Small warehouses and assembly shops want to move loaded racks between stations without a forklift driver. They buy from a catalogue and do their own service. They need a low, battery-powered driverless carrier that drives under a standing rack, checks its code, lifts it and takes it away. Aisles are narrow, so the carrier must be able to turn on the spot under the rack while the rack keeps its heading.

The racks are given. They are about 1 m square and carry a 60 mm square code in the middle of the underside. Floors are level, dry, dusty indoor concrete, marked with floor codes. The carrier must charge at a station unattended, and from a hand charger when it is flat. One person with hand tools must be able to take the battery out without removing whatever carries the rack.

| Target or limit | Value |
|---|---|
| Yearly volume | 400 |
| Payload | 300 kg, its centre up to 1 m above the floor when lifted and 30 mm off the middle |
| Rack underside above floor | 330 mm |
| Clear circle between rack legs, for turning underneath | 860 mm |
| Rise of the rack's feet | at least 30 mm, within 7 s |
| Code reading | with the carrier up to 15 mm off centre |
| Laden speed, forwards | at least 1.3 m/s |
| Running time | 8 h at 120 W average, 48 V system |
| Recharge | within 2 h |
| Mass | at most 145 kg |
| Floor joints | 5 mm steps, also from standstill |
| Safety | ISO 3691-4 |
| Works cost | €9,000 |

**Design reasoning**

### What the rack sets

The payload weighs 2.94 kN. With about 43 kg of moving lift parts, the lift raises 343 kg, or 3.4 kN. The carrier weighs 131 kg, so 431 kg moves when laden. Speeding up and braking at 0.8 m/s² takes 431 × 0.8 = 345 N.

A plate top at 300 mm leaves 30 mm under the rack. A 70 mm stroke then raises the feet by 40 mm.

The leg circle shapes the plan. A square-cornered 750 × 540 mm body sweeps √(750² + 540²) = 924 mm and hits the legs. Corners of 200 mm radius, with 10 mm bumpers, sweep 2 × (√(70² + 165²) + 210) = 778 mm.

### Choices under a 300 mm roof

| Question | Taken | Rejected, and why |
|---|---|---|
| Lift | three lead screws on a 300 mm circle | Scissor: 300 mm arms folded to 40 mm need 3.4 kN / tan 7.7° = 25 kN. Central column: it blocks the view of the code |
| Rack's heading | powered turntable on the chassis' spin axis | Fixed plate: the rack turns with the carrier |
| Grip | two sprung wheels, four casters under the payload | Rocker beams: more grip, but they add pivots and put payload on the gearbox bearings. The laden spin on dust needs them all the same |
| Base | aluminium sand casting | Milled from solid: a 730 × 540 × 72 mm block weighs 77 kg, for a 13 kg part |
| Covers | 1.5 mm sheet steel | Large mouldings: their tools are hard to recover at 400 a year |

### Wheels that keep their grip

The 160 mm drive wheels stand 486 mm apart on the middle line, so the chassis spins about the plate's centre. Each gearbox hangs in a carrier on two 16 mm rods. The rods stand in the wheel's middle plane, so the floor's push does not cock the bushes.

Each wheel has two springs of 4.9 N/mm, compressed 40 mm: 196 N each. With about 11 kg of wheel and drive, each wheel presses on the floor with 500 N. Two wheels at a friction of 0.6 grip with about 600 N. At the lower end of the 10 mm travel they still give 480 N, above the 345 N for braking and the 430 N for speeding up against rolling resistance. At the upper end about 90 N of the empty chassis' weight stays on the casters. Stiffer springs would lift it off them.

Driving at 0.8 m/s², with 2 % rolling resistance, takes (345 + 85) / 2 × 0.08 = 17 N·m a wheel. A 400 W servo gives 1.27 × 20 = 25 N·m, about 22 after losses. The tyre slips near 24 N·m, below the gearbox's 45.

Round corners push the casters inwards, to 290 mm across. Each has two 15 mm wheels that turn separately, so it swivels mostly by rolling. A laden spin is estimated at 98 N·m, against 145 N·m of grip, still to be tested. On dust, at a friction of 0.3, the grip halves to 73 N·m and the wheels slip. Rocker beams must therefore put about half the laden weight on them: 2,100 × 0.3 × 0.243 = 153 N·m. Gearbox bearings and tipping, in braking too, then have to be worked out anew. The drives cap the torque at the gearbox's 45 N·m, since the tyres would then slip only at 1,050 × 0.6 × 0.08 = 50 N·m.

### Three screws in step

One toothed belt turns all three Tr20 × 4 screws, so they cannot drift apart. At a thread friction of 0.15 they need 3,365 × 0.009 × tan 12.9° = 6.9 N·m together. The 200 W servo gives 0.64 × 15 × 0.85 = 8.2 N·m. The thread rises at 4° and locks itself, so a broken belt does not drop the rack.

Rack offset and cornering raise the worst screw to about 2.4 kN. Each screw runs in a pair of angular contact bearings. Three 20 mm posts with ball bushes take side loads. Switches trip 0.5 mm before each end of the stroke, and steel stops stand 1 mm beyond it.

### A turntable with an open middle

A slewing ring with a 108 mm bore carries a drum, a disc and the plate. The upward camera looks through them and the plate's 100 mm hole. Its lens is 140 mm below the plate top and 170 mm below the code, so it sees a radius of 50 × 170 / 140 = 61 mm. The code's corners need 42, which leaves 18 mm of offset.

An 18-tooth pinion drives 108 teeth, 120:1 in all. The motor gives 77 N·m, about 65 after losses. Turning a 1 m square, 300 kg rack at 1 rad/s² takes 50 N·m. No cable enters the plate.

### Seeing and stopping

The lidar looks through the gap between front deck and plate. That is above 205 mm, so it misses the 200 mm cylinder that stands for a lying person in ISO 3691-4. It must move down behind a slot in the front shell, or a second safety scanner must look out there. The V-shaped deck wall stands 15 mm behind the edges of the lidar's 270° view. From 1.5 m/s the carrier stops in 1.5² / 1.6 + 0.15 s × 1.5 = 1.63 m. At a friction of 0.3 it takes about 1.84 m, inside the 3.1 m field. The safety relay limits curves to 0.4 m/s², so that the rack does not tip even where a floor joint raises the inner side, and reversing to 0.1 m/s, because only a bumper edge guards the rear. A rack reaches (1,000 − 750) / 2 = 125 mm past that edge, so the relay frees reversing only while both lift switches see their flag. With the lift fully up neither does, so one failed switch or a broken lead still leaves reversing barred.

### Materials and processes at 400 a year

| Pieces | Material | Process and what it asks |
|---|---|---|
| Base | aluminium A356 | sand cast, heat-treated to T6, milled; 2° draft, 8 mm floor, 7 mm ribs |
| Wheel carriers | ductile iron | sand cast; both bush bores in one set-up |
| Top plate, carriage | 6061-T6 | milled from plate |
| Wheel hubs, drum | S235 | turned |
| Tyres | TPU | moulded onto the hubs |
| Pinion | 42CrMo4 | turned, hobbed, hardened |
| Disc, shelf, tray, brackets | S235 | laser cut, bent where needed |
| Shells, panels, decks, lid | DC01 | laser cut, rolled or bent, powder coated |
| Stop recesses, light diffusers | ABS, PC | injection moulded |
| Charging block | acetal | milled |

The cost aim decides three things: sheet covers, one gearbox type used four times, and only two servo types, with a common 60 mm flange.

### Bought parts and moving cables

Casters, gearboxes, servos, screws, slewing ring, battery, drives and sensors are bought. The turntable motor's cables and the home switch's lead roll in loops of 185 and 190 mm between the carriage and a fixed bridge, above the belt. Cables to the sprung drives have free lengths. The charging pads stay dead until the relay sees a charger and standing wheels. A socket behind the front hatch takes the hand charger, which gives 17.5 A like the station. While its plug is in, the relay keeps the pads dead, since both together would charge the pack with 35 A.

### Building it, and reaching the battery

Casters, rods, posts and screw bearings go into the base first, then electrics and wheel drives. The belt is laid on its pulleys before the screws drop through them. The finished carriage lands on three levelled nuts. Battery tray, computer, safety relay and front sensors follow, then front and side covers and the deck, then drum, disc and plate, and last the battery and the rear cover.

For the battery, two screws free the rear cover. It lifts 17 mm and slides out under the lowered plate, still on the rear stop button's lead, which has slack for this. Three plugs and two more screws free the 15 kg pack. A new belt needs the carriage off, the price of one belt round three screws.

### Check against the brief

| Target | Verdict |
|---|---|
| 300 kg, 1 m up, 30 mm off | Met with the sprung wheels, if the carrier centres itself under the rack to within 15 mm before it lifts. A 5 mm joint that raises the inner side in a curve moves the load's centre 1,000 × 5 / 246 = 20 mm outwards, which makes 30 + 15 + 20 = 65 mm. At 0.8 m/s², with casters trailing inwards and wheels fully raised, the far casters would lift at about 40 mm. At the relay's limit of 0.4 m/s² they lift at about 40 + 1,000 × 0.4 / 9.81 = 81 mm, at the cost of slower curves. Rocker beams reopen this sum |
| 330 mm underside | Met: 300 mm |
| 860 mm circle | Met for size: 778 mm. Missed for the laden spin on dust: 73 N·m of grip against 98 |
| Feet 30 mm in 7 s | Met: 40 mm; 70 mm at 13 mm/s takes 5.4 s |
| Code 15 mm off | Met: the opening allows 18 mm, and the camera's 40° field sees a radius of 170 × tan 20° = 62 mm, against 42 + 15 = 57 mm. The floor camera is of the same type, 77 mm up, and sees a radius of only 77 × tan 20° = 28 mm, so the size of the floor codes is still to be checked |
| 1.3 m/s | Met: 1.5 m/s, where the motors allow 4,000 / 60 / 20 × π × 0.16 = 1.7 m/s |
| 8 h at 120 W | To be checked with battery makers: the 25 Ah pack gives 48 × 25 × 0.8 / 120 = 8.0 h once it has aged to 80 % of its capacity, where 20 Ah would give 8.0 h only when new. Carriage, deck, computer and relay leave it 5.6 litres for 48 × 25 = 1,200 Wh. At about 300 Wh a litre the cells fill 4 of them, and the rest is for walls and electronics |
| 2 h recharge | To be tested: 25 Ah / 17.5 A = 1.4 h, plus the slow end of the charge, at the station and with the hand charger. Its socket, cable and fuse match the station's current, since 5 A would take 25 / 5 = 5 h |
| 145 kg | Met as drawn: 131 kg, which leaves 14 kg for rocker beams, thicker ribs and a low scanner, whose mass is still to be worked out |
| 5 mm step from standstill | Missed: the front casters need about 1,000 N against 600 N of grip. From rest about 2 mm is its limit; 5 mm needs a run-up, estimated at 0.25 m/s. The rocker beams would bring 2,100 × 0.6 = 1,260 N of grip, but only 630 N on dust, where the front casters, then lighter, still need about 1,050 × √(32.5² − 27.5²) / 27.5 = 660 N. There the carrier must still take a run-up, and turn round under the raised rack to make room for it, since it may not reverse; turning with a wheel against the joint is to be tested. The start on dust thus stays missed, and the drive wheels themselves need a friction of √(80² − 75²) / 75 = 0.37 to climb from rest. Tyres that hold 0.4 on dust must be found, or the buyer asked whether the joints can be ramped |
| Battery by one person | Met: four screws, three plugs, plate stays on |
| ISO 3691-4 | Missed for a lying person until a scanner looks out below 200 mm. The rest is to be tested: the curve limit holds the rack over a joint, with 81 mm against 65, and reversing is barred under a raised rack. Rocker beams reopen the tipping sum, so the test has to wait for them |
| €9,000 | Not shown, as nothing is costed yet: prices of bought parts, castings and assembly must be added up before release. Served by sheet covers, shared gearboxes and a cast base |

Two weak spots remain. The narrow caster track demands slow curves and well-centred racks. The base's ribs are estimated at 127 MPa over a 5 mm step, so the castings get T6 heat treatment and need a strength test. Even T6 yields at about 165 MPa, only 1.3 times that, so the ribs must also grow until they stand the joints' repeated load; how far depends on the loads that the rocker beams bring. The model that follows has neither the rocker beams nor the thicker ribs nor the low scanner yet, and all three hold up its release.

design.py (build123d, millimetres) builds the pieces and their assembly, and ends with product, the parts list, where each made piece names the folder of its shop programs. Its other words: bodies: what moves as one, the first standing still; joins: how the copies of a body hold; joints: a tree, each at 0 in the pose drawn; stops: copies that meet at the end of a range; couples: gears, screws, belts and cables; followers: pushed along until they touch; rolls: how it runs on the floor; springs: their two ends; cables: drawn only; order: each copy with the way it comes from, and how far; show: about six seconds of the product at work; along: threaded on before the wire is fixed; carries: the load of its use; yearly: how many are made in a year; spec: the ratings, loads, sizes and flows of such a product; drives: what moves each axis; tools: tool points with their payload; tolerances: datums, sizes and fits that matter, by piece. Part 1 of 4:

FILE: design.py
"""Under-ride lifting AGV, 300 kg: differential drive, screw lift and turntable. It faces -y."""

import functools
import math

from build123d import *


# Plan, shared by body and plate. Angles on a corner count from the end towards the side.
WIDTH, LENGTH, HEIGHT, CORNER = 540, 730, 300, 200
CX, CY = WIDTH / 2 - CORNER, LENGTH / 2 - CORNER
SIDES = (1, -1)
SHEET, STRIP, PLATE = 1.5, 3, 4  # covers, brackets, shelves; each is bent at a radius of its thickness
SEAM, LEAD_IN = 1, 0.5
EDGE_BREAK = 0.25  # on cut edges that a hand meets

# Top plate
TOP_T, TOP_HOLE, TOP_LIP, TOP_POCKET, TOP_EDGE = 15, 100, 5, 210, 0.6
TOP_CIRCLE, TOP_SCREWS, TOP_START, TOP_SINK = 380, 8, 22.5, 1.5
RECESS, RECESS_Y, RECESS_DEEP, RECESS_R = (122, 77), -299, 5, 3.2  # corner radius

# Shells, side panels and deck
SKIRT_Z, SHELL_Z, FRONT_TOP, REAR_TOP = 27, 45, 205, 255
FRONT_SEAM, REAR_SEAM, SKIRT_ANGLE = 102, 152, 79
RIM_W, RIM_T, RIM_R = 16, 4, 3
V_LINE, V_NOSE, DECK_HOLE = 298, 100, 390  # the deck's wall stands on |x| - y = V_LINE
DECK_INSET = RIM_W + SEAM
STEP_Y = WIDTH / 2 - V_LINE
PANEL_NOTCHES, NOTCH = (-70, 103), 16
THUMB_Y, THUMB_Z = (-86, 139), 41
FRONT_POCKET, SIDE_POCKET = (106, -311), (235, 80)
REAR_POCKETS = {(180, 172): 25, (180, 236): 90}  # place: the way from it to the rim
POCKET, POCKET_DEEP = (20, 22), 22
DECK_LUG_L, DECK_LUG_W, DECK_LUG_T, DECK_LUG_STEP, DECK_LUG_SLOPE = 79, 22, 5, 17, 30
LUG_W, LUG_INSET, LUG_ANGLES = 18, 22, (0, 84)
COVER_SCREW, COVER_BRACKET_W, COVER_PEG_HOLE, COVER_LIFT = (64, 62), 14, 9.5, 17  # the rear cover lifts off two pegs and over the bumper
GRILLE, GRILLE_D, GRILLE_PITCH, GRILLE_SLOTS, GRILLE_W = (-209.5, -150), 64, 7, 9, 3
STOP_X, STOP_Z, STOP_SIZE, STOP_R, STOP_DEEP, STOP_WALL, STOP_HOLE = -114.5, 161, 70, 6, 25, 3, 16.2
REAR_STOP_TURN = 58
HATCH_ANGLES, HATCH_Z, HATCH_GAP, HATCH_R, HATCHWAY_R = (6, 26.4), (57, 194), 1, 1.5, 2
HINGE_INSET, HINGE_Z, HINGE_R, HINGE_PIN, HINGE_HOLE, HINGE_WASHER = 10, 77, 5, 4, 4.2, 0.8
HINGE_EAR, YOKE, YOKE_BACK, YOKE_TOP, HATCH_OPEN = 34, 35, 26, 92, 90  # from the hatch's middle to the ear's outside and the yoke's inside
CLIP_GROOVE, CLIP_T, CLIP_PLAY = 3.2, 0.6, 0.05  # E-clip to DIN 6799
LATCH_INSET, LATCH_HOLES = 8.5, 30
LATCH_EAR, LATCH_DROP, LATCH_PLUNGER, LATCH_PRESS, LATCH_TRAVEL = 3, 12.5, 6.5, 1.8, 8
LIGHT_ANGLES, LIGHT_Z, LIGHT_RIBS, LIGHT_FLUTE = (43, 72.4), (175, 191), 4, 0.3
LIGHT_BOARD, LIGHT_HOLES, LIGHT_INSET = (96, 16), 84, 17
FRONT_WINDOW, FRONT_WINDOW_Z, DOT_FLATS, DOT_Z = (75, 25), 160.5, 8, 135
SIDE_WINDOW, SIDE_WINDOW_Y, SIDE_WINDOW_Z = (44, 33), -128.5, 168
WINDOW_TAB, WINDOW_LAP, WINDOW_R = (15, 1.5), 3, 1.2  # corner radius
DEPTH_CAMERA, DEPTH_X, DEPTH_Z, DEPTH_HOLES = (90, 25, 25), -17.5, 65, 45
LIDAR_Y, LIDAR_Z, LIDAR_BODY = -319, 143, 70
LIDAR_GAP, LIDAR_GAP_Y = 88, (-357, -280)
LIDAR_HOLES = ((-24, 0), (24, 0), (0, 24))
BUMPER_Z, BUMPER_H, BUMPER_PROUD, BUMPER_TAPER = 35.5, 15, 10, (62, 78.5)
CARRIER_ANGLE, BUMPER_SCREWS = 76, (35, 68)

# Base casting: floor, ribs and three machined levels
BASE_Z, FLOOR_Z, BASE_INSET, BASE_RIM = 25, 33, 4, 7  # the rim, stock included, freezes with the floor that feeds it
LOW, HIGH, ROOF = 46, 60, 97
RIB_T, RIB_DROP, RIB_FOOT, DRAFT, STOCK = 7, 2, 3, 2, 2.5
INNER_RIB, OUTER_RIB, END_RIB, FLOOR_EYE = 58, 130, 290, 90
SPOT_FACE, SPOT_MARGIN, PANEL_RAMP = 20, 6, 15
WHEEL_BAY, GEARBOX_BAY = (206, 79.5), (144, 50)  # from x outwards, half length
CASTER, CASTER_H, CASTER_D, CASTER_W, CASTER_TRAIL, CASTER_HOLES = (145, 248), 85, 65, 32, 22, 62
CASTER_TREAD, CASTER_EDGE = 15, 1.5  # twin wheels, which roll opposite ways as the fork swivels
WELL_R, WELL_WALL, WELL_SEAT, ROOF_HOLE = 60, 8, 112, 46

# Gearmotor: servo flange 60 square with 50 pilot and M5 on 70
RATIO, GEARBOX_D, GEARBOX_T, NECK = 20, 88, 62, 58
PILOT, GEARBOX_CIRCLE, MOTOR_SQUARE, MOTOR_CIRCLE, MOTOR_FLANGE = 50, 74, 60, 70, 8
SHAFT, COLLAR, HUB_L, KEY_W, KEY_L, KEYWAY = 16, 12, 28, 5, 25, 2.3  # keys to DIN 6885
DRIVE_MOTOR_L, SMALL_MOTOR_L, MOTOR_SHAFT, MOTOR_SOCKET = 140, 110, 14, 40
WASHER_D, MOTOR_KEY_L = 26, 20

# Wheels and suspension
WHEEL_D, WHEEL_W, WHEEL_X, TREAD = 160, 40, 243, 8
AXLE_Z = WHEEL_D / 2
RIM_HOLES, RIM_HOLE_D, RIM_HOLE_DEEP, RIM_HOLE_START = 130, 6, 10, 10
WEB_HOLES, WEB_HOLE_D, HUB_RECESS, HUB_BOSS_D = 80, 24, 116, 30
CARRIER_X, CARRIER_WEB, CARRIER_LUG, CARRIER_OUT, MOTOR_TILT = 210, 10, 44, 53, 20
ROD_D, ROD_Y, STAY, ROD_FOOT, ROD_PLAY = 16, 108, (228, 150), 32, 0.5
TRAVEL, BUFFER_T, BUFFER_D = 10, 3, 32
BUSH_D, BUSH_L, BUSH_LEDGE = 28, 70, 3
LUG_Z = LOW + BUFFER_T + TRAVEL
LUG_TOP = LUG_Z + BUSH_LEDGE + BUSH_L
GUIDE_FLANGE, GUIDE_D, BRACKET_Z, BRACKET_T = 3, 20.5, 185, 8
SPRING_WIRE, SPRING_D, SPRING_COILS, SPRING_FREE = 2.8, 28, 8, 90
SPRING_Z = LUG_TOP + GUIDE_FLANGE
SPRING_L = BRACKET_Z - SPRING_Z
BRACKET_TOP = BRACKET_Z + BRACKET_T
PANEL_SCREW_X, BRACKET_INNER, BRACKET_SLOT = 258, 215, (110, 20)

# Lift
STROKE, OVERRUN = 70, 1
SCREW_CIRCLE, SCREW_ANGLES, SCREW_D, SCREW_LEAD, SCREW_L, JOURNAL = 300, (-30, 90, 210), 20, 4, 157, 15  # Tr20 x 4 rises at 4 degrees and locks itself
SCREW_HEXAGON = (13, 8)  # a spanner holds the screw here
BEARING_D, BEARING_L, BEARING_PLAY, RETAINER_CIRCLE = 35, 22, 0.1, 48  # the end screw preloads the pair; the retainer only keeps it in
BEARING_TOP = HIGH - BEARING_PLAY
BELT_PITCH, BELT_W, BELT_TEETH, SCREW_TEETH, DRIVE_TEETH = 5, 15, 225, 36, 48  # HTD 5M
BELT_BACK, BELT_LAND, BELT_TOOTH, GROOVE = 1.2, 0.57, (3, 1.4, 2), (3.4, 1.8, 2.2)  # widths at root and tip, depth
LIFT_MOTOR_Y, SHELF_SLIDE, SHELF_W, SHELF_Y = -232.4, 3, 404, (-280, -186)
SHELF_TOP = ROOF + PLATE
JACK_Y, JACK_Z, JACK_W, JACK_L, JACK_BOSS, JACK_BOSS_TOP = -310, 85, 24, 20, 16, 92
PULLEY_TOP, PULLEY_L, SCREW_HUB_D, DRIVE_HUB_D = SHELF_TOP - COLLAR, 20, 22, 30
NUT_D, NUT_L, NUT_FLANGE, NUT_CIRCLE, NUT_TAPS = 30, 40, (48, 10), 39, 6
NUT_SLOTS, NUT_SLOT_W, NUT_SLOT_ARC, NUT_WASHER = 3, 6, 360 / NUT_TAPS, (10, 1)  # each slot spans the step between two holes, so a nut is bolted at whatever angle it stands
POST_CIRCLE, POST_ANGLES, POST_D = 320, (42, 138, 270), 20
POST_BUSH_D, POST_BUSH_L, POST_FLANGE, POST_BUSH_CIRCLE = 32, 42, 8, 43
CARRIAGE_Z, CARRIAGE_T, CARRIAGE_D, CARRIAGE_BORE = 170, 15, 380, 120
CARRIAGE_TOP = CARRIAGE_Z + CARRIAGE_T
POST_TOP = CARRIAGE_TOP + POST_FLANGE + STROKE + OVERRUN
SLEEVE_D, SLEEVE_WALL, CAP_D, CAP_T = 32, 5, 36, 5  # both stops meet the steel of a bush, outside its seal
SLEEVE_L = CARRIAGE_TOP + POST_FLANGE - POST_BUSH_L - OVERRUN - HIGH
GUARD_Z, GUARD_TOP, GUARD_SCREWS = 171, 271, 6
SWITCH_X, SWITCH_Y, SWITCH_W, SWITCH_HOLES, RUN_ON = -100, -30, 30, 18, 0.5
FLAG_X, FLAG_Z, FLAG_W = -111, 84, 20
SWITCH_Z = (FLAG_Z + RUN_ON, FLAG_Z + STROKE - RUN_ON)  # the flag's lower edge trips both switches, and the lift runs on to the end of its stroke
GLAND, GLAND_D, GLAND_PITCH = (-150, 32), 12, 1.5
SWITCH_SET = 1.5  # the feet of switches and flag slide so far each way, to set the gap

# Turntable
MODULE, RING_TEETH, PINION_TEETH, BACKLASH, PINION_ANGLE = 2, 108, 18, 0.12, -60
PINION_FACE, PINION_HUB = 22, 26
RING_H, RING_STEP, RING_BORE, RING_RACE, RING_REGISTER = 30, 4, 108, 155, 164
INNER_CIRCLE, OUTER_CIRCLE, RING_SCREWS = 132, 186, 8
DISC_D, DISC_T, DISC_WINDOW, DISC_WINDOWS = 404, 10, 56, 290
DRUM_D, DRUM_BORE, SPIGOT = 204, 154, 3
DRUM_Z = CARRIAGE_TOP + RING_H
DISC_Z = HEIGHT - TOP_T - DISC_T
HOME_X, HOME_Z = -118, 228

# Electrics
BATTERY, BATTERY_Y, BATTERY_HOLE_X = (284, 136, 145), 266, 150
COMPUTER, COMPUTER_X, RELAY, RELAY_X, DEVICE_Y, DEVICE_FOOT = (42, 76, 120), 185, (45, 76, 80), -185, 248, 2.5
SERVO_DRIVE, SERVO_DRIVE_AT = (40, 94, 80), (186, -114)  # plugs and the bends of their cables stay under the lowered carriage
SOCKET_H, SOCKET_WALL, SOCKET_DEEP, PLUG_L = 4, 1, 2, 15
DRIVE_SOCKET, RELAY_SOCKET, POWER_SOCKET, SIGNAL_SOCKET = (15, 16), (14, 14), (32, 14), (12, 9)
CONVERTER, CONVERTER_Y = (60, 102, 34), -98
CONTACTOR, CONTACTOR_AT = (38, 38, 50), (92, 162)
RESISTOR, RESISTOR_AT = (40, 80, 20), (88, -8)
TRAY_W, TRAY_Y, TRAY_GAP = 412, (194, 344), 4
LIP_X, LIP_Z, LIP_W = 78, 85, 20  # the battery's ears are screwed to two lips of the tray from behind
KEEPER_D, KEEPER_NECK, KEEPER_H, KEEPER_PLAY = 15, 9, 6, 0.3
SWITCH = (28, 12, 8)
FOOT_REACH = 7  # from a device's wall to the screw in its foot
BRIDGE_W, BRIDGE_L, BRIDGE_TOP, BRIDGE_HOLES, CODE_CAMERA, CODE_EARS = 92, 50, 120, 32, 50, 64
SENSOR_FOOT = (46, -318)
CHARGER, CHARGER_SCREW, CHARGER_FOOT, PAD, PAD_X, PAD_Z, PAD_DEEP = (110, 30, 42), (46, 345), 7, (36, 24), 24, 24, 5
PAD_R, PAD_PLAY, PAD_WASHER, TERMINAL_T, TERMINAL_L = 4, 0.2, (15, 1), 1.7, 15.75
CLIP_AXIS, TIE_Y, TIE_T, TIE_W, BUNDLE_X, BUNDLE_TOP, BUNDLE_PITCH = 7, 35, 1.2, 3.6, 208, 209, 5.2
MOTOR_CLIP, LEAD_CLIP = (13, 12, 1.4, 14.5, 5), (3, 10, 1.2, 9.5, 4)  # P-clips: bundle, width and thickness of the band, from the bundle to the screw, its thread
MOTOR_CLIP_AT, LEAD_CLIP_AT, BRIDGE_CLIP_Z, LEAD_CLIP_Z = (76, -10), (-74, 14), 106, 102
POWER_BOARD, POWER_BOARD_Y, POWER_HOLES = (128, 88), 238, (2 * INNER_RIB, 76)
IO_BOARD, IO_BOARD_AT, IO_HOLES, IO_STANDOFF = (110, 76), (117, -232), (102, 68), 12
BOARD_T, BOARD_R, LIGHT_BOARD_R = 1.6, 3, 2
POWER_PLUGS = {"right drive": (-42, -37, 0), "converter": (-22, -37, 0), "charging socket": (22, -37, 0), "left drive": (42, -37, 0), "pads": (-12, 37, 180)}  # x, y, and the turn of the mouth from -y
POWER_TERMINALS = {"battery plus": (41, 34), "battery minus": (24, 34), "drive contactor in": (-42, 17), "drive contactor out": (-42, 1), "charge contactor in": (42, 17), "charge contactor out": (42, 1)}
PRECHARGE_PLUG, TERMINAL_H = (-3.5, -39), 7
IO_PLUGS = {"supply": (-39, 31), "lift down": (-28, 31), "lift up": (-16, 31), "home": (-4, 31), "right drive": (9, 31), "left drive": (23, 31), "computer": (37, 31),
            "relay": (-34, -31), "right light": (-18, -31), "power button": (8, -31), "reset button": (18, -31), "left light": (38, -31)}
SERVICE_X, SERVICE_W, SERVICE_Y, SERVICE_TOP, SERVICE_Z, SERVICE_PITCH = 113, 58, -313, 172, 139, (28, 30)
BUTTON_D, INLET_D = 19, 20

# Screws: head diameter and key, clearance hole, pitch
HEAD = {3: 5.5, 4: 7, 5: 8.5, 6: 10, 8: 13}
KEY = {3: 2.5, 4: 3, 5: 4, 6: 5, 8: 6, 10: 8}
CLEAR = {3: 3.4, 4: 4.5, 5: 5.5, 6: 6.6, 8: 9, 10: 11}
PITCH = {3: 0.5, 4: 0.7, 5: 0.8, 6: 1, 8: 1.25, 10: 1.5}
SINK = {5: 10, 6: 11}  # counterbores
NUT = {3: (5.5, 4), 4: (7, 3.2), 5: (8, 4.7), 6: (10, 3)}  # across flats and height; M3 has a nylon insert, M6 is a thin nut
SUNK = 2.24  # head of a countersunk screw over its thread

UP = (Align.CENTER, Align.CENTER, Align.MIN)
DOWN = (Align.CENTER, Align.CENTER, Align.MAX)
CUT = Mode.SUBTRACT
FLIP = Location((0, 0, 0), (180, 0, 0))
LEVEL = Location((0, 0, 0), (-90, 0, 0))  # from a frame on the wall to one whose z is up and whose -y points out


def polar(r, angle):
    return r * math.cos(math.radians(angle)), r * math.sin(math.radians(angle))


def ring(circle, count, start=0):
    return [polar(circle / 2, start + 360 * k / count) for k in range(count)]


def grid(wide, long, x=0, y=0):
    return [(x + i * wide / 2, y + j * long / 2) for j in SIDES for i in SIDES]


def pair(x, y):
    return [(s * x, y) for s in SIDES]


def at(x, y, z, turn=0):
    return Location((x, y, z), (0, 0, turn))


def frame(origin, x, z):
    return Plane(origin, x_dir=x, z_dir=z).location


def on_wall(angle, inset, z, side=1, end=-1):
    """A frame on a corner of the plan: z points out of the wall, y up."""
    ny, nx = polar(1, angle)
    nx, ny = side * nx, end * ny
    return frame((side * CX + (CORNER - inset) * nx, end * CY + (CORNER - inset) * ny, z), (-ny, nx, 0), (nx, ny, 0))


def xy(place):
    return place.position.X, place.position.Y


def feet(size, x=0, y=0):
    """The two screws of a device with a foot at each end."""
    return [(x, y + s * (size[1] / 2 + FOOT_REACH)) for s in SIDES]


# Places that several pieces share
SCREWS = [polar(SCREW_CIRCLE / 2, a) for a in SCREW_ANGLES]
POSTS = [polar(POST_CIRCLE / 2, a) for a in POST_ANGLES]
PLATE_SCREWS = ring(TOP_CIRCLE, TOP_SCREWS, TOP_START)
PINION = polar(MODULE * (RING_TEETH + PINION_TEETH) / 2, PINION_ANGLE)
CASTERS = grid(2 * CASTER[0], 2 * CASTER[1])
SPRUNG_RODS = [(s * WHEEL_X, e * ROD_Y) for s in SIDES for e in SIDES]
RODS = SPRUNG_RODS + pair(*STAY)
SHELL_LUGS = [on_wall(a, LUG_INSET, LOW, s) for s in SIDES for a in LUG_ANGLES]
COVER_LUGS = [on_wall(LUG_ANGLES[1], LUG_INSET, LOW, s, 1) for s in SIDES]
COVER_FEET = [frame((s * COVER_SCREW[0], LENGTH / 2 - LUG_INSET, LOW), (-1, 0, 0), (0, 1, 0)) for s in SIDES]
WALL_BOSSES = SHELL_LUGS + COVER_LUGS + COVER_FEET
BUMPER_HOLES = [frame((0, -LENGTH / 2 + BASE_INSET, BUMPER_Z), (1, 0, 0), (0, -1, 0))] + [on_wall(a, BASE_INSET, BUMPER_Z, s) for s in SIDES for a in BUMPER_SCREWS]
BUMPER_LEAD = BUMPER_HOLES[0] * at(-30, 2.5, 0)
THUMB_HOLES = [frame((s * (WIDTH / 2 - SHEET), y, THUMB_Z), (0, s, 0), (s, 0, 0)) for s in SIDES for y in THUMB_Y]
HATCH_PLACE = on_wall(sum(HATCH_ANGLES) / 2, 0, 0) * LEVEL
HINGE = HATCH_PLACE * at(0, HINGE_INSET, HINGE_Z)
LATCH = HATCH_PLACE * at(0, LATCH_INSET, FRONT_TOP - RIM_T)
LATCH_SCREWS = [xy(LATCH * at(s * LATCH_HOLES / 2, 0, 0)) for s in SIDES]
CASTER_SCREWS = [p for c in CASTERS for p in grid(CASTER_HOLES, CASTER_HOLES, *c)]
RETAINER_SCREWS = [(x + u, y + v) for x, y in SCREWS for u, v in ring(RETAINER_CIRCLE, 4, 45)]
SHELF_SCREWS = pair(CASTER[0] + ROOF_HOLE, -CASTER[1]) + pair(CASTER[0], -CASTER[1] - ROOF_HOLE)
TRAY_SCREWS = pair(CASTER[0] - ROOF_HOLE, CASTER[1]) + pair(BATTERY_HOLE_X, CASTER[1] + ROOF_HOLE)
KEEPERS = pair(BATTERY_HOLE_X, CASTER[1] - ROOF_HOLE)
TRAY_LIPS = [frame((s * LIP_X, TRAY_Y[1], LIP_Z), (-1, 0, 0), (0, 1, 0)) for s in SIDES]
RESISTOR_SCREWS = feet(RESISTOR, *RESISTOR_AT)
DRIVE_SCREWS = [p for x, y in pair(*SERVO_DRIVE_AT) for p in feet(SERVO_DRIVE, x, y)]
CONTACTOR_SCREWS = [p for x, y in pair(*CONTACTOR_AT) for p in feet(CONTACTOR, x, y)]
CONVERTER_SCREWS = pair(CONVERTER[1] / 2 + FOOT_REACH, CONVERTER_Y)
BRIDGE_SCREWS = grid(2 * INNER_RIB, BRIDGE_HOLES)
SWITCH_POST_SCREWS = [(SWITCH_X + 19, SWITCH_Y + s * 8) for s in SIDES]
POWER_SCREWS = grid(*POWER_HOLES, 0, POWER_BOARD_Y)
IO_SCREWS = grid(*IO_HOLES, *IO_BOARD_AT)
DEVICE_SCREWS = feet(COMPUTER, COMPUTER_X, DEVICE_Y) + feet(RELAY, RELAY_X, DEVICE_Y)
FLAG_SCREWS = [(FLAG_X - 18, SWITCH_Y + s * 5) for s in SIDES]
HOME_SCREWS = [(HOME_X - 19, s * 8) for s in SIDES]
GEARBOX_HOLES = ring(GEARBOX_CIRCLE, 4, 45)
NUT_HOLES = ring(NUT_CIRCLE, NUT_TAPS, SCREW_ANGLES[0])
NUT_SLOT_ANGLES = [SCREW_ANGLES[0] + 360 * k / NUT_SLOTS for k in range(NUT_SLOTS)]
NUT_SCREWS = [(x + u, y + v) for x, y in SCREWS for u, v in ring(NUT_CIRCLE, NUT_SLOTS, NUT_SLOT_ANGLES[0])]
POST_BUSH_SCREWS = [(x + u, y + v) for (x, y), a in zip(POSTS, POST_ANGLES) for u, v in ring(POST_BUSH_CIRCLE, 4, a + 45)]
GUARD_HOLES = [frame((x, y, CARRIAGE_Z + CARRIAGE_T / 2), (-y, x, 0), (x, y, 0)) for x, y in ring(CARRIAGE_D, GUARD_SCREWS)]
HOME_FLAG = frame((-DRUM_D / 2, 0, HOME_Z), (0, -1, 0), (-1, 0, 0))
P_CLIPS = [at(*MOTOR_CLIP_AT, CARRIAGE_Z) * FLIP, frame((BRIDGE_W / 2, 0, BRIDGE_CLIP_Z), (0, 0, -1), (1, 0, 0)),
           at(*LEAD_CLIP_AT, CARRIAGE_Z, 180) * FLIP, frame((-BRIDGE_W / 2, LEAD_CLIP_AT[1], LEAD_CLIP_Z), (0, 0, -1), (-1, 0, 0))]  # each pair holds the ends of a loop: carriage, bridge
P_CLIP_SIZES = [MOTOR_CLIP, MOTOR_CLIP, LEAD_CLIP, LEAD_CLIP]
P_CLIP_HOLES = [p * at(size[3], 0, 0) for p, size in zip(P_CLIPS, P_CLIP_SIZES)]

# Small bosses of the base, each with a tapped hole: level, diameter, thread, places
TAPPED_BOSSES = [
    (LOW, 14, 5, [xy(p) for p in WALL_BOSSES] + DRIVE_SCREWS + RESISTOR_SCREWS + pair(*SENSOR_FOOT) + pair(*CHARGER_SCREW)),
    (HIGH, 14, 5, CONTACTOR_SCREWS + CONVERTER_SCREWS + BRIDGE_SCREWS + SWITCH_POST_SCREWS),
    (HIGH, 11, 3, POWER_SCREWS),
]
THREAD_DEEP = {3: 8, 4: 11, 5: 12, 6: 15, 8: 16}
SCREW_BOSS, POST_BOSS, ROD_BOSS, THUMB_BOSS, WASHER_BORE = 60, 36, 32, 16, 30
BOSS_WEB, ROD_WEB = 10, 30  # they tie the small bosses and those of the sprung rods to the rim


# Features that many pieces have

def plan(inset=0, mode=Mode.ADD):
    RectangleRounded(WIDTH - 2 * inset, LENGTH - 2 * inset, CORNER - inset, mode=mode)


def span(x0, x1, y0, y1, r=0, mode=Mode.ADD):
    """A rectangle between its edges."""
    with Locations(((x0 + x1) / 2, (y0 + y1) / 2)):
        if r:
            RectangleRounded(abs(x1 - x0), abs(y1 - y0), r, mode=mode)
        else:
            Rectangle(abs(x1 - x0), abs(y1 - y0), mode=mode)


def circles(places, d, mode=CUT):
    with Locations(*places):
        Circle(d / 2, mode=mode)


def level(places, z):
    return [Location((x, y, z)) for x, y in places]


def drilled(places, d, deep):
    with Locations(*places):
        Cylinder(d / 2, deep, align=DOWN, mode=CUT)


def tapped(places, d, deep):
    """A blind thread, drilled three pitches deeper."""
    drilled(places, d - PITCH[d], deep + 3 * PITCH[d])
    drilled(places, d, deep)


def seat(places, d, deep):
    """A bore with a lead-in."""
    drilled(places, d, deep)
    with Locations(*places):
        Cone(d / 2, d / 2 + LEAD_IN, LEAD_IN, align=DOWN, mode=CUT)


def countersunk(places, d, deep):
    drilled(places, CLEAR[d], deep)
    with Locations(*places):
        Cone(d / 2, SUNK * d / 2, (SUNK - 1) * d / 2, align=DOWN, mode=CUT)


def turned(points, mode=Mode.ADD):
    """Revolves an outline of (radius, z) about z."""
    with BuildSketch(Plane.XZ) as section:
        Polygon(*points, align=None)
    revolve(section.sketch, Axis.Z, mode=mode)


def keyway(bore, z, length):
    """A hub's keyway towards +x, to DIN 6885."""
    with Locations((0, 0, z)):
        Box(bore / 2 + KEYWAY, KEY_W, length, align=(Align.MIN, Align.CENTER, Align.MIN), mode=CUT)


def bent_section(plane, points, t):
    """The section of a strip that follows the points, with its metal to their left, bent at a radius of t."""
    ways = [(Vector(b) - Vector(a)).normalized() for a, b in zip(points, points[1:])]
    lefts = [Vector(-w.Y, w.X) for w in ways]
    mitres = [lefts[0], *((a + b) / (1 + a.dot(b)) for a, b in zip(lefts, lefts[1:])), lefts[-1]]
    near, far = [Vector(p) for p in points], [Vector(p) + m * t for p, m in zip(points, mitres)]
    with BuildSketch(plane) as section:
        Polygon(*near, *far[::-1], align=None)
        for a, b, p, q in zip(ways, ways[1:], near[1:], far[1:]):
            inner, outer = (q, p) if a.cross(b).Z > 0 else (p, q)
            fillet(section.vertices().sort_by_distance(inner)[0], t)
            fillet(section.vertices().sort_by_distance(outer)[0], 2 * t)
    return section.sketch


def deburred(blank, welded):
    """A sheet cover with its cut edges broken on both sides, but for those whose middle lies at a weld."""
    with BuildPart() as cover:
        add(blank)
        skin = cover.faces().filter_by(lambda face: face.area > 0.7 * SHEET * face.outer_wire().length)
        edges = [edge for face in skin for edge in face.edges()]
        chamfer([edge for edge in edges if edges.count(edge) == 1 and not welded(edge.center())], EDGE_BREAK)
    return cover.part


def wall_opening(angles, heights, r, side=1, gap=0):
    """A solid through the wall at a front corner, with radial ends as a rolled sheet has them."""
    half = math.radians(angles[1] - angles[0]) / 2
    sections = []
    for inset in (12, -2):
        with BuildSketch(Plane(on_wall(sum(angles) / 2, inset, sum(heights) / 2, side))) as section:
            RectangleRounded(2 * (CORNER - inset) * math.tan(half) - 2 * gap, heights[1] - heights[0] - 2 * gap, r)
        sections.append(section.sketch.face().outer_wire())
    return Solid.make_loft(sections, ruled=True)


def gear_outline(teeth, start=0):
    """Involute teeth of 20 degrees, the first on the angle start."""
    pitch = MODULE * teeth / 2
    base, root, tip = pitch * math.cos(math.radians(20)), pitch - 1.25 * MODULE, pitch + MODULE
    involute = lambda r: math.tan(math.acos(base / r)) - math.acos(base / r)
    half = lambda r: math.degrees((math.pi * MODULE - 2 * BACKLASH) / (4 * pitch) + involute(pitch) - involute(max(r, base)))
    foot = max(base, root)
    with BuildSketch() as outline:
        with BuildLine():
            for k in range(teeth):
                middle = start + 360 * k / teeth
                for s in SIDES:
                    ThreePointArc(*[polar(r, middle + s * half(r)) for r in (foot, pitch, tip)])
                    if root < foot:
                        Line(polar(root, middle + s * half(root)), polar(foot, middle + s * half(foot)))
                Line(polar(tip, middle - half(tip)), polar(tip, middle + half(tip)))
                Line(polar(root, middle + half(root)), polar(root, middle + 360 / teeth - half(root)))
        make_face()
    return outline.sketch


# Top plate

def make_top_plate():
    with BuildPart() as plate:
        with BuildSketch():
            plan()
            Circle(TOP_HOLE / 2, mode=CUT)
        extrude(amount=TOP_T)
        chamfer(plate.faces().sort_by(Axis.Z)[-1].edges() + plate.faces().sort_by(Axis.Z)[0].outer_wire().edges(), TOP_EDGE)
        with BuildSketch(Plane.XY.offset(TOP_T)):
            with Locations((0, RECESS_Y)):
                RectangleRounded(*RECESS, RECESS_R)
        extrude(amount=-RECESS_DEEP, mode=CUT)
        Cylinder(TOP_POCKET / 2, TOP_T - TOP_LIP, align=UP, mode=CUT)  # room for the heads of the drum bolts
        drilled(level(PLATE_SCREWS, TOP_T), SUNK * 10, TOP_SINK)
        underside, lip, *_, top = plate.faces().filter_by(Axis.Z).group_by(Axis.Z)
        sunk = top[0].inner_wires().sort_by_distance((0, 0, TOP_T))[1:]  # the recess and the screws' sinks
        chamfer([edge for wire in (*sunk, *underside[0].inner_wires(), *lip.sort_by(SortBy.AREA)[-1].inner_wires()) for edge in wire.edges()], EDGE_BREAK)
        countersunk(level(PLATE_SCREWS, TOP_T - TOP_SINK), 10, TOP_T)
    return plate.part


# Shells: both are drawn facing -y, with z from the floor

def band(inner, seam, outer=0):
    """The strip along the plan between two insets, from the end to the seams."""
    with BuildSketch() as strip:
        plan(outer)
        plan(inner, CUT)
        span(-WIDTH, WIDTH, -seam - SEAM / 2, LENGTH, mode=CUT)
    return strip.sketch


def end_sector(angle):
    """All that lies in front of the two corners' radii at this angle."""
    reach = 1.6 * CORNER
    with BuildSketch() as sector:
        fan = [xy(on_wall(a, CORNER - reach, 0)) for a in (angle, angle / 2, 0)]
        Polygon((CX, -CY), (-CX, -CY), *[(-x, y) for x, y in fan], *fan[::-1], align=None)
    return sector.sketch


def shell_wall(top, seam):
    extrude(Plane.XY.offset(SKIRT_Z) * band(SHEET, seam), amount=top - RIM_T - SKIRT_Z, dir=(0, 0, 1))
    extrude(end_sector(SKIRT_ANGLE), amount=SHELL_Z, dir=(0, 0, 1), mode=CUT)  # the bumper lies here


def pierced(blank, face, openings):
    """The tall openings are milled after rolling, square to the face. Each is x, z, width, height and corner radius."""
    with BuildPart() as shell:
        add(blank)
        with BuildSketch(Plane(face)):
            for x, z, *outline in openings.values():
                with Locations((x, z)):
                    RectangleRounded(*outline)
        extrude(amount=-CORNER / 4, mode=CUT)
    return shell.part


def window_outline(size, turn, gap=0):
    """A window, which two tabs of the shell reach into."""
    with BuildSketch() as outline:
        RectangleRounded(size[0] - 2 * gap, size[1] - 2 * gap, WINDOW_R)
        with Locations(*[(s * size[0] / 2, 0) if turn else (0, s * size[1] / 2) for s in SIDES]):
            RectangleRounded(WINDOW_TAB[0] + 2 * gap, 2 * (WINDOW_TAB[1] + gap), WINDOW_R, rotation=turn, mode=CUT)
    return outline.sketch


FRONT_FACE = frame((0, -LENGTH / 2, 0), (1, 0, 0), (0, -1, 0))
JAMBS = [xy(on_wall(angle, 0, 0))[0] for angle in HATCH_ANGLES]
FRONT_OPENINGS = {"hatchway": (sum(JAMBS) / 2, sum(HATCH_Z) / 2, JAMBS[1] - JAMBS[0], HATCH_Z[1] - HATCH_Z[0], HATCHWAY_R), "stop button's opening": (STOP_X, STOP_Z, STOP_SIZE, STOP_SIZE, STOP_R)}
REAR_STOP_FACE, REAR_OPENINGS = on_wall(REAR_STOP_TURN, 0, 0), {"stop button's opening": (-STOP_X - CX, STOP_Z, STOP_SIZE, STOP_SIZE, STOP_R)}
SIDE_WINDOWS = [frame((s * (WIDTH / 2 - SHEET), SIDE_WINDOW_Y, SIDE_WINDOW_Z), (0, s, 0), (s, 0, 0)) for s in SIDES]


def rolled_front_shell():
    """As it leaves the rolls: the corners are still whole where hatch and stop button will be."""
    with BuildPart() as shell:
        shell_wall(FRONT_TOP, FRONT_SEAM)
        for side in SIDES:
            add(wall_opening(LIGHT_ANGLES, LIGHT_Z, 0.5, side), mode=CUT)
        with BuildSketch(Plane(FRONT_FACE)):
            with Locations((0, FRONT_WINDOW_Z)):
                add(window_outline(FRONT_WINDOW, 0))
            with Locations((0, DOT_Z)):
                RegularPolygon(DOT_FLATS / 2, 6, major_radius=False, rotation=90)
            with Locations((DEPTH_X, DEPTH_Z)):
                SlotOverall(DEPTH_CAMERA[0] + 2, DEPTH_CAMERA[1] + 2)
        extrude(amount=-SHEET, mode=CUT)
        for place in SIDE_WINDOWS:
            with BuildSketch(Plane(place)):
                add(window_outline(SIDE_WINDOW, 90))
            extrude(amount=SHEET, mode=CUT)
    return shell.part


def make_front_shell():
    return deburred(pierced(rolled_front_shell(), FRONT_FACE, FRONT_OPENINGS), lambda p: p.Z > FRONT_TOP - RIM_T - EDGE_BREAK)


def rolled_rear_shell():
    with BuildPart() as shell:
        shell_wall(REAR_TOP, REAR_SEAM)
        with BuildSketch(Plane(FRONT_FACE)):  # the charging block looks out here
            span(-CHARGER[0] / 2 - SEAM, CHARGER[0] / 2 + SEAM, 0, LOW + CHARGER[2] + SEAM, 2)
            circles(pair(*COVER_SCREW), CLEAR[6], Mode.ADD)
        extrude(amount=-SHEET, mode=CUT)
    return shell.part


def make_rear_shell():
    return deburred(pierced(rolled_rear_shell(), REAR_STOP_FACE, REAR_OPENINGS), lambda p: p.Z > REAR_TOP - RIM_T - EDGE_BREAK)


def rim_strip(seam):
    with BuildPart() as rim:
        with BuildSketch():
            plan()
        extrude(amount=RIM_T)
        fillet(rim.edges().group_by(Axis.Z)[-1], RIM_R)
        extrude(band(RIM_W, seam, -1), amount=RIM_T, dir=(0, 0, 1), mode=Mode.INTERSECT)
    return rim.part


def make_front_rim():
    with BuildPart() as rim:
        add(rim_strip(FRONT_SEAM))
        with BuildSketch():
            span(-LIDAR_GAP / 2, LIDAR_GAP / 2, *LIDAR_GAP_Y, 2)
        extrude(amount=RIM_T, mode=CUT)
        countersunk(level(LATCH_SCREWS, RIM_T), 3, RIM_T)
    return rim.part


def make_rear_rim():
    with BuildPart() as rim:
        add(rim_strip(REAR_SEAM))
    return rim.part


def wall_lug(hole):
    """Welded inside a shell."""
    with BuildPart() as lug:
        with BuildSketch():
            span(-LUG_W / 2, LUG_W / 2, -LUG_INSET, 0)
            Circle(LUG_W / 2)
            with Locations((0, CORNER - LUG_INSET)):
                Circle(CORNER - SHEET, mode=Mode.INTERSECT)
            Circle(hole / 2, mode=CUT)
        extrude(amount=STRIP)
    return lug.part


def make_shell_lug():
    return wall_lug(CLEAR[6])


def make_cover_lug():
    """Drops over the head of a screw."""
    return wall_lug(COVER_PEG_HOLE)


def make_deck_lug():
    """Welded under a rim."""
    rise, t = POCKET_DEEP - RIM_T, DECK_LUG_T
    run = rise / math.tan(math.radians(DECK_LUG_SLOPE))
    with BuildPart() as lug:
        extrude(bent_section(Plane.XZ, [(-DECK_LUG_W / 2, -t), (DECK_LUG_STEP, -t), (DECK_LUG_STEP + run, rise - t), (DECK_LUG_L + DECK_LUG_W / 2, rise - t)], t), amount=DECK_LUG_W / 2, both=True)
        with BuildSketch():
            with Locations((DECK_LUG_L / 2, 0)):
                SlotCenterToCenter(DECK_LUG_L, DECK_LUG_W)
            Circle(5 / 2, mode=CUT)
        extrude(amount=POCKET_DEEP, both=True, mode=Mode.INTERSECT)
    return lug.part


def make_hatch():
    with BuildPart() as hatch:
        extrude(band(SHEET, FRONT_SEAM), amount=FRONT_TOP, dir=(0, 0, 1))
        add(wall_opening(HATCH_ANGLES, HATCH_Z, HATCH_R, gap=HATCH_GAP), mode=Mode.INTERSECT)
    return hatch.part


def wall_behind_hinge(x):
    """Where the inside of the wall lies, so far from the hatch's middle."""
    return CORNER - math.sqrt((CORNER - SHEET) ** 2 - x ** 2) - HINGE_INSET


def make_hatch_ear():
    """Welded on edge inside the hatch. The pin is at the origin, x points inwards and y up."""
    with BuildPart() as ear:
        with BuildSketch() as outline:
            span(wall_behind_hinge(HINGE_EAR), HINGE_R, HATCH_Z[0] + HATCH_GAP + HATCH_R - HINGE_Z, HINGE_R)
            fillet(outline.vertices().group_by(Axis.X)[-1].sort_by(Axis.Y)[-1], HINGE_R)
            Circle(HINGE_HOLE / 2, mode=CUT)
        extrude(amount=SHEET / 2, both=True)
    return ear.part


def make_hinge_yoke():
    """Welded to both jambs, with the pins on its x axis. The open hatch's ears stop under its web."""
    front, back = wall_behind_hinge(YOKE + SHEET), YOKE_BACK - HINGE_INSET
    with BuildPart() as yoke:
        extrude(bent_section(Plane.XY.offset(-HINGE_R), [(-YOKE, front), (-YOKE, back), (YOKE, back), (YOKE, front)], SHEET), amount=YOKE_TOP - HINGE_Z + HINGE_R, dir=(0, 0, 1))
        with BuildSketch(Plane.YZ):
            span(HINGE_R + 2, 2 * back, -2 * HINGE_R, HINGE_R, 1)
            Circle(HINGE_HOLE / 2)
        extrude(amount=2 * YOKE, both=True, mode=CUT)
    return yoke.part


PIN_GRIP, PIN_HEAD, PIN_END = YOKE - HINGE_EAR + 2 * SHEET + 0.4, (7, 1.5), 2


def make_hinge_pin():
    """Its head seats at z = 0."""
    r, groove, head, end = HINGE_PIN / 2, CLIP_GROOVE / 2, PIN_HEAD[0] / 2, PIN_GRIP + PIN_END
    with BuildPart() as pin:
        turned([(0, -PIN_HEAD[1]), (head, -PIN_HEAD[1]), (head, 0), (r, 0), (r, PIN_GRIP), (groove, PIN_GRIP), (groove, PIN_GRIP + CLIP_T + CLIP_PLAY), (r, PIN_GRIP + CLIP_T + CLIP_PLAY), (r, end - LEAD_IN), (r - LEAD_IN, end), (0, end)])
    return pin.part


def behind_wall(centre, inset):
    """What lies inside a corner's wall, for a piece whose z points out of it and whose y is up."""
    return Solid.make_cylinder(CORNER - inset, 400, Plane((centre[0], -200, centre[1]), z_dir=(0, 1, 0)))


STOP_CENTRE = (-STOP_X - CX, STOP_DEEP - CORNER)  # the corner's axis, seen from the recess's floor


def stop_hollow():
    with BuildPart() as hollow:
        with BuildSketch():
            RectangleRounded(STOP_SIZE - 1, STOP_SIZE - 1, STOP_R - 0.5)
        extrude(amount=STOP_DEEP + 2, taper=-1.5)
        fillet(hollow.edges().group_by(Axis.Z)[0], 1.5)
    return hollow.part


def make_stop_recess():
    """Bonded behind the shell; the button's seat is at the origin."""
    outside = STOP_SIZE - 1 + 2 * STOP_WALL
    with BuildSketch(Plane.XY.offset(-STOP_WALL)) as outline:
        span(-outside / 2 - 8, outside / 2 + 1.5, -outside / 2 - 8, outside / 2 + 2, 4)
    with BuildPart() as flange:
        Box(outside + 20, outside + 20, STOP_DEEP, align=UP)
        add(behind_wall(STOP_CENTRE, SHEET + STOP_WALL), mode=CUT)
    with BuildPart() as recess:
        with BuildSketch(Plane.XY.offset(-STOP_WALL)):
            RectangleRounded(outside, outside, STOP_R - 0.5 + STOP_WALL)
        extrude(amount=STOP_DEEP + STOP_WALL, taper=-1.5)
        fillet(recess.edges().group_by(Axis.Z)[0], 1.5 + STOP_WALL)
        add(flange.part)
        back = recess.faces().filter_by(GeomType.CYLINDER).sort_by(SortBy.AREA)[-1]
        fillet(back.inner_wires()[0].edges(), STOP_WALL / 2)  # the flange's root
        extrude(outline.sketch, amount=STOP_DEEP + STOP_WALL, mode=Mode.INTERSECT)
        add(behind_wall(STOP_CENTRE, SHEET), mode=Mode.INTERSECT)
        add(stop_hollow(), mode=CUT)
        drilled([Location()], STOP_HOLE, STOP_WALL)  # 16 mm stop button to IEC 60947-5-1
    return recess.part


LIGHT_CENTRE = (0, LIGHT_INSET - CORNER)
LIGHT_WALL = 1.5


def make_light_diffuser():
    """Bonded behind the shell; the light board's seat is at z = 0."""
    wide = 2 * (CORNER - SHEET) * math.sin(math.radians(LIGHT_ANGLES[1] - LIGHT_ANGLES[0]) / 2) - 0.4
    high = LIGHT_Z[1] - LIGHT_Z[0] - 0.4
    with BuildPart() as lens:
        with BuildSketch():
            RectangleRounded(wide, high, 0.5)
        extrude(amount=LIGHT_INSET + 1)
        add(behind_wall(LIGHT_CENTRE, 0), mode=Mode.INTERSECT)
        with BuildSketch(Plane.ZY):  # flutes part the face into ribs
            with Locations((LIGHT_INSET, 0)):
                with GridLocations(0, high / LIGHT_RIBS, 1, LIGHT_RIBS - 1):
                    Polygon((-LIGHT_FLUTE, 0), (LIGHT_FLUTE, -4 * LIGHT_FLUTE), (LIGHT_FLUTE, 4 * LIGHT_FLUTE), align=None)
        revolve(axis=Axis((0, 0, LIGHT_CENTRE[1]), (0, 1, 0)), mode=CUT)
    with BuildPart() as diffuser:
        with BuildSketch():
            RectangleRounded(wide + 10, high + 10, 3)
        extrude(amount=LIGHT_INSET)
        add(behind_wall(LIGHT_CENTRE, SHEET), mode=Mode.INTERSECT)
        add(lens.part)
        add(behind_wall(LIGHT_CENTRE, SHEET + LIGHT_WALL), mode=CUT)
        with Locations(*pair(LIGHT_HOLES / 2, 0)):  # bosses
            Cone(2.9, 3.15, LIGHT_INSET - 6.4, align=UP)
            Cone(1.15, 1.05, 9, align=UP, mode=CUT)
    return diffuser.part


def make_front_window():
    """Bonded behind the shell, whose inside is at z = 0; the hexagonal dot under the window is part of it."""
    drop = DOT_Z - FRONT_WINDOW_Z
    with BuildPart() as window:
        with BuildSketch():
            span(-FRONT_WINDOW[0] / 2 - WINDOW_LAP, FRONT_WINDOW[0] / 2 + WINDOW_LAP, drop - DOT_FLATS / 2 - WINDOW_LAP, FRONT_WINDOW[1] / 2 + WINDOW_LAP, 3)
        extrude(amount=-SHEET)
        with BuildSketch():
            add(window_outline(FRONT_WINDOW, 0, 0.2))
            with Locations((0, drop)):
                RegularPolygon(DOT_FLATS / 2 - 0.2, 6, major_radius=False, rotation=90)
        extrude(amount=SHEET)
    return window.part


def make_side_window():
    with BuildPart() as window:
        with BuildSketch():
            RectangleRounded(SIDE_WINDOW[0] + 2 * WINDOW_LAP, SIDE_WINDOW[1] + 2 * WINDOW_LAP, 3)
        extrude(amount=-SHEET)
        with BuildSketch():
            add(window_outline(SIDE_WINDOW, 90, 0.2))
        extrude(amount=SHEET)
    return window.part


# Side panels

def bent_panel():
    """The left one, as it leaves the brake."""
    x, front, rear = WIDTH / 2, -FRONT_SEAM + SEAM / 2, REAR_SEAM - SEAM / 2
    with BuildPart() as panel:
        for top, y0, y1 in ((FRONT_TOP, front, STEP_Y - SHEET), (REAR_TOP, STEP_Y, rear)):
            extrude(bent_section(Plane.XZ.offset(-y0), [(x, SKIRT_Z), (x, top), (x - RIM_W, top)], SHEET), amount=y1 - y0, dir=(0, 1, 0))
        with BuildSketch(Plane.YZ.offset(x)):  # the wall under the bend's relief
            span(STEP_Y - SHEET, STEP_Y, SKIRT_Z, FRONT_TOP - 3 * SHEET)
        extrude(amount=-SHEET)
        with BuildSketch(Plane.XY.offset(REAR_TOP)):  # the high flange runs on to the line of the deck's wall
            Polygon((x - RIM_W, STEP_Y), (x - RIM_W, STEP_Y - RIM_W), (x - 2 * SHEET, STEP_Y - 2 * SHEET), (x - 2 * SHEET, STEP_Y), align=None)
        extrude(amount=-SHEET)
        with BuildSketch(Plane.XY.offset(FRONT_TOP - SHEET)):
            for y in PANEL_NOTCHES:
                span(x - 2 * RIM_W, x - 2 * SHEET - 0.5, y - NOTCH / 2, y + NOTCH / 2, 1)
        extrude(amount=REAR_TOP, mode=CUT)
        drilled([p * at(0, 0, SHEET) for p in THUMB_HOLES[:2]], 7, SHEET)
    return panel.part


def make_left_panel():
    return deburred(bent_panel(), lambda p: p.Z > FRONT_TOP and STEP_Y - 2 * SHEET < p.Y < STEP_Y - EDGE_BREAK)  # the step plate is welded at the relief


def make_right_panel():
    with BuildPart() as panel:
        add(make_left_panel())
        mirror(about=Plane.YZ, mode=Mode.REPLACE)
    return panel.part


STEP_PLATE = (20, REAR_TOP - FRONT_TOP - SHEET)


def make_step_plate():
    """Closes a side panel's step, welded between its two flanges."""
    with BuildPart() as plate:
        with BuildSketch():
            Rectangle(*STEP_PLATE)
        extrude(amount=-SHEET)
    return plate.part


def make_panel_tab():
    """Welded inside a side panel and screwed to the top bracket at the origin."""
    wall = WIDTH / 2 - SHEET - PANEL_SCREW_X
    with BuildPart() as tab:
        extrude(bent_section(Plane.XZ, [(wall, -16), (wall, SHEET), (-7, SHEET)], SHEET), amount=NOTCH / 2, both=True)
        drilled([at(0, 0, SHEET)], CLEAR[6], SHEET)
    return tab.part


# Deck: two levels and the wall between them, welded into one cover, and a lid of its own over the battery

def behind_v(back=0):
    """All that lies behind the deck's wall, or so much further back."""
    line = V_LINE - back * math.sqrt(2)
    with BuildSketch() as area:
        Polygon((0, -line), (LENGTH, LENGTH - line), (-LENGTH, LENGTH - line), align=None)
        fillet(area.vertices().sort_by(Axis.Y)[0], V_NOSE - back)
    return area.sketch

def deck_pockets(places):
    for x, y in places:
        with Locations(*pair(x, y)):
            RectangleRounded(POCKET[0] - 1, POCKET[1] - 1, 0.5, mode=CUT)


def deck_notches(notch_y):
    with Locations(*pair(WIDTH / 2 - DECK_INSET, notch_y)):
        Rectangle(5, NOTCH, mode=CUT)


def make_front_deck():
    with BuildPart() as deck:
        with BuildSketch():
            plan(DECK_INSET)
            add(behind_v(4 * SHEET), mode=CUT)
            span(-LIDAR_GAP / 2, LIDAR_GAP / 2, -LENGTH, LIDAR_GAP_Y[1], 2, CUT)
            deck_pockets([FRONT_POCKET])
            deck_notches(PANEL_NOTCHES[0])
            with Locations(at(*GRILLE, 0, -45)):
                for k in range(GRILLE_SLOTS):
                    across = (k - GRILLE_SLOTS // 2) * GRILLE_PITCH
                    with Locations((0, across)):
                        SlotOverall(round(math.sqrt(GRILLE_D ** 2 - 4 * across ** 2)), GRILLE_W, mode=CUT)
        extrude(amount=-SHEET)
        chamfer(deck.edges().group_by(Axis.Z)[-1], EDGE_BREAK)
    return deck.part


def make_deck_wall():
    end = WIDTH / 2 - DECK_INSET
    with BuildPart() as wall:
        with BuildSketch():
            add(behind_v())
            add(behind_v(SHEET), mode=CUT)
            Polygon((end, end - V_LINE), (0, 2 * end - V_LINE), (-end, end - V_LINE), (-LENGTH, -LENGTH + 2 * end - V_LINE), (0, -LENGTH), (LENGTH, -LENGTH + 2 * end - V_LINE), align=None, mode=Mode.INTERSECT)
        extrude(amount=REAR_TOP - FRONT_TOP - SHEET)
    return wall.part


def make_upper_deck():
    with BuildPart() as deck:
        with BuildSketch() as outline:
            plan(DECK_INSET)
            add(behind_v(), mode=Mode.INTERSECT)
            Circle(DECK_HOLE / 2, mode=CUT)
            span(-WIDTH, WIDTH, REAR_SEAM - SEAM / 2, LENGTH, mode=CUT)  # the seam with the battery lid
            fillet(outline.vertices().group_by(Axis.Y)[-1], 2)
            deck_pockets([SIDE_POCKET])
            deck_notches(PANEL_NOTCHES[1])
        extrude(amount=-SHEET)
        chamfer(deck.edges().group_by(Axis.Z)[-1], EDGE_BREAK)
    return deck.part


def make_battery_lid():
    """It comes off with the rear shell."""
    with BuildPart() as lid:
        with BuildSketch():
            plan(DECK_INSET)
            Circle(DECK_HOLE / 2, mode=CUT)
            span(-WIDTH, WIDTH, -LENGTH, REAR_SEAM + SEAM / 2, mode=CUT)
            deck_pockets(REAR_POCKETS)
        extrude(amount=-SHEET)
        chamfer(lid.edges().group_by(Axis.Z)[-1], EDGE_BREAK)
    return lid.part


def make_deck_pocket():
    """Welded under a square hole of the deck; its screw is at the origin."""
    half, high = POCKET[0] / 2 + SHEET, POCKET_DEEP - SHEET
    with BuildPart() as pocket:
        extrude(bent_section(Plane.XZ, [(-half, high), (-half, 0), (half, 0), (half, high)], SHEET), amount=POCKET[1] / 2, both=True)
        drilled([at(0, 0, SHEET)], 7, SHEET)
    return pocket.part


# Bumpers

def make_bumper_carrier():
    with BuildPart() as carrier:
        with BuildSketch(Plane.XY.offset(BUMPER_Z)):
            add(band(BASE_INSET, 0, BASE_INSET - STRIP))
            add(end_sector(CARRIER_ANGLE), mode=Mode.INTERSECT)
        extrude(amount=BUMPER_H / 2, both=True)
        drilled([p * at(0, 0, STRIP + 1) for p in (*BUMPER_HOLES, BUMPER_LEAD)], CLEAR[5], STRIP + 2)
    return carrier.part


def bumper_section(place, proud):
    """On a frame in the carrier's face."""
    back = BASE_INSET - STRIP
    with BuildSketch(Plane(place * Location((0, 0, 0), (0, -90, 0)))) as section:
        span(0, back + proud, -BUMPER_H / 2, BUMPER_H / 2)
        fillet(section.vertices().group_by(Axis.X)[-1], min(6, 0.8 * (back + proud)))
    return section.sketch


def make_bumper_edge():
    """A rubber safety edge whose ends run out into the shell."""
    back, (full, end) = BASE_INSET - STRIP, BUMPER_TAPER
    with BuildPart() as edge:
        extrude(bumper_section(on_wall(0, back, BUMPER_Z), BUMPER_PROUD), amount=2 * CX, dir=(-1, 0, 0))
        for side in SIDES:
            revolve(bumper_section(on_wall(0, back, BUMPER_Z, side), BUMPER_PROUD), Axis((side * CX, -CY, 0), (0, 0, side)), full)
            loft([bumper_section(on_wall(full + (end - full) * k / 6, back, BUMPER_Z, side), BUMPER_PROUD - 8.5 * (k / 6) ** 2.2) for k in range(7)])
        drilled([p * at(0, 0, STRIP + 2.6) for p in BUMPER_HOLES], 9, 3.2)  # room for the carrier's screws
    return edge.part


def make_thumb_screw():
    """DIN 653 M5 x 12; the knurl is left off"""
    with BuildPart() as screw:
        Cylinder(10, 4, align=UP)
        chamfer(screw.edges().filter_by(GeomType.CIRCLE).sort_by(Axis.Z)[-1], 0.6)
        Cylinder(2.5, 12, align=DOWN)
    return screw.part


# Bought units that show

def make_lidar():
    with BuildPart() as lidar:
        with BuildSketch():
            RectangleRounded(LIDAR_BODY, LIDAR_BODY, 8)
        extrude(amount=55)
        fillet(lidar.edges().group_by(Axis.Z)[-1], 3)
        turned([(0, 55), (32, 55), (31, 58), (24, 61), (22, 63), (22, 67), (25, 68), (25, 72), (27, 76), (38, 95), (38, 99), (31, 106), (21, 107), (20, 106), (0, 106)])
        drilled([p * FLIP for p in level(LIDAR_HOLES, 0)], 4, 9)
    return lidar.part


def make_depth_camera():
    """Its back is at z = 0."""
    wide, high, deep = DEPTH_CAMERA
    with BuildPart() as camera:
        with BuildSketch():
            SlotOverall(wide, high)
        extrude(amount=deep)
        fillet(camera.edges().group_by(Axis.Z)[-1], 1)
        for x, d, lens in ((-30.5, 11, 6), (-10, 15, 8), (19.5, 11, 6), (34, 7, 3.5)):  # imager, projector, imager, colour camera
            with Locations((x, 0, deep)):
                Cone(d / 2 - 1, d / 2, 1.5, align=DOWN, mode=CUT)
            with Locations((x, 0, deep - 1.5)):
                Cone(lens / 2, lens / 4, 1, align=UP)
        drilled([p * FLIP for p in level(pair(DEPTH_HOLES / 2, 0), 0)], 3, 5)
    return camera.part


def make_stop_body():
    with BuildPart() as body:
        turned([(0, -28), (8, -28), (8, 0), (12, 0), (12, 7), (11, 8), (6, 8), (6, 1), (0, 1)])
        with Locations((0, 0, -28)):
            with GridLocations(8, 8, 2, 2):
                Box(2.8, 0.5, 6, align=DOWN)
    return body.part


def make_stop_head():
    with BuildPart() as head:
        turned([(0, 6), (5.9, 6), (5.9, 12), (15, 12), (15, 22), (0, 22)])
        fillet(head.edges().filter_by(GeomType.CIRCLE).sort_by(Axis.Z)[-1], 2.5)
    return head.part


def make_panel_nut(d):
    with BuildPart() as nut:
        with BuildSketch():
            RegularPolygon(d / 2 + 1.5, 6, major_radius=False)
            Circle(d / 2, mode=CUT)
        extrude(amount=-3)
    return nut.part



def cast_flank(half, top, cone=False):
    """Half the section of a rib or boss on the floor, with draft and a fillet at its foot."""
    foot = half + (top - FLOOR_Z - RIB_FOOT) * math.tan(math.radians(DRAFT))
    with BuildSketch() as flank:
        with BuildLine():
            Polyline((foot, FLOOR_Z + RIB_FOOT), (half, top), (0, top), (0, FLOOR_Z), (foot + RIB_FOOT, FLOOR_Z))
            ends = (foot + RIB_FOOT, FLOOR_Z), (foot, FLOOR_Z + RIB_FOOT)
            if cone:
                Line(*ends)
            else:
                RadiusArc(*ends, 1.1 * RIB_FOOT)
        make_face()
    return flank.sketch


def cast_rib(start, end, top, wide=RIB_T):
    way = Vector(end) - Vector(start)
    with BuildPart() as rib:
        with BuildSketch(Plane((*start, 0), x_dir=(-way.Y, way.X, 0), z_dir=way)):
            add(cast_flank(wide / 2, top))
            mirror(about=Plane.YZ)
        extrude(amount=way.length)
    return rib.part


def cast_boss(d, top):
    with BuildPart() as boss:
        revolve(Plane.XZ * cast_flank(d / 2, top, cone=True), Axis.Z)
    return boss.part


def base_outline():
    """The side panels and bumpers lie against the base; the shells stand off it."""
    x, (front, rear) = WIDTH / 2 - SHEET, (THUMB_Y[0] - THUMB_BOSS / 2, THUMB_Y[1] + THUMB_BOSS / 2)
    inner = x - BASE_INSET + SHEET
    side = [(inner, front - PANEL_RAMP), (x, front), (x, rear), (inner, rear + PANEL_RAMP)]
    with BuildSketch() as outline:
        plan(BASE_INSET)
        Polygon(*side, *[(-u, v) for u, v in side[::-1]], align=None)
    return outline.sketch


def base_bosses():
    """Level, diameter and places of all that is faced from above."""
    return [(z, d, places) for z, d, _, places in TAPPED_BOSSES] + [(LOW, ROD_BOSS, RODS), (HIGH, POST_BOSS, POSTS), (HIGH, SCREW_BOSS, SCREWS), (ROOF, 2 * (WELL_R + WELL_WALL), CASTERS)]


def spot_face(boss):
    return max(SPOT_FACE, boss + SPOT_MARGIN)


def caster_well():
    with BuildPart() as well:
        with BuildSketch(Plane.XY.offset(BASE_Z)):
            Circle(WELL_R)
        extrude(amount=CASTER_H - STOCK - BASE_Z, taper=DRAFT)
        fillet(well.edges().group_by(Axis.Z)[-1], RIB_FOOT)
    return well.part
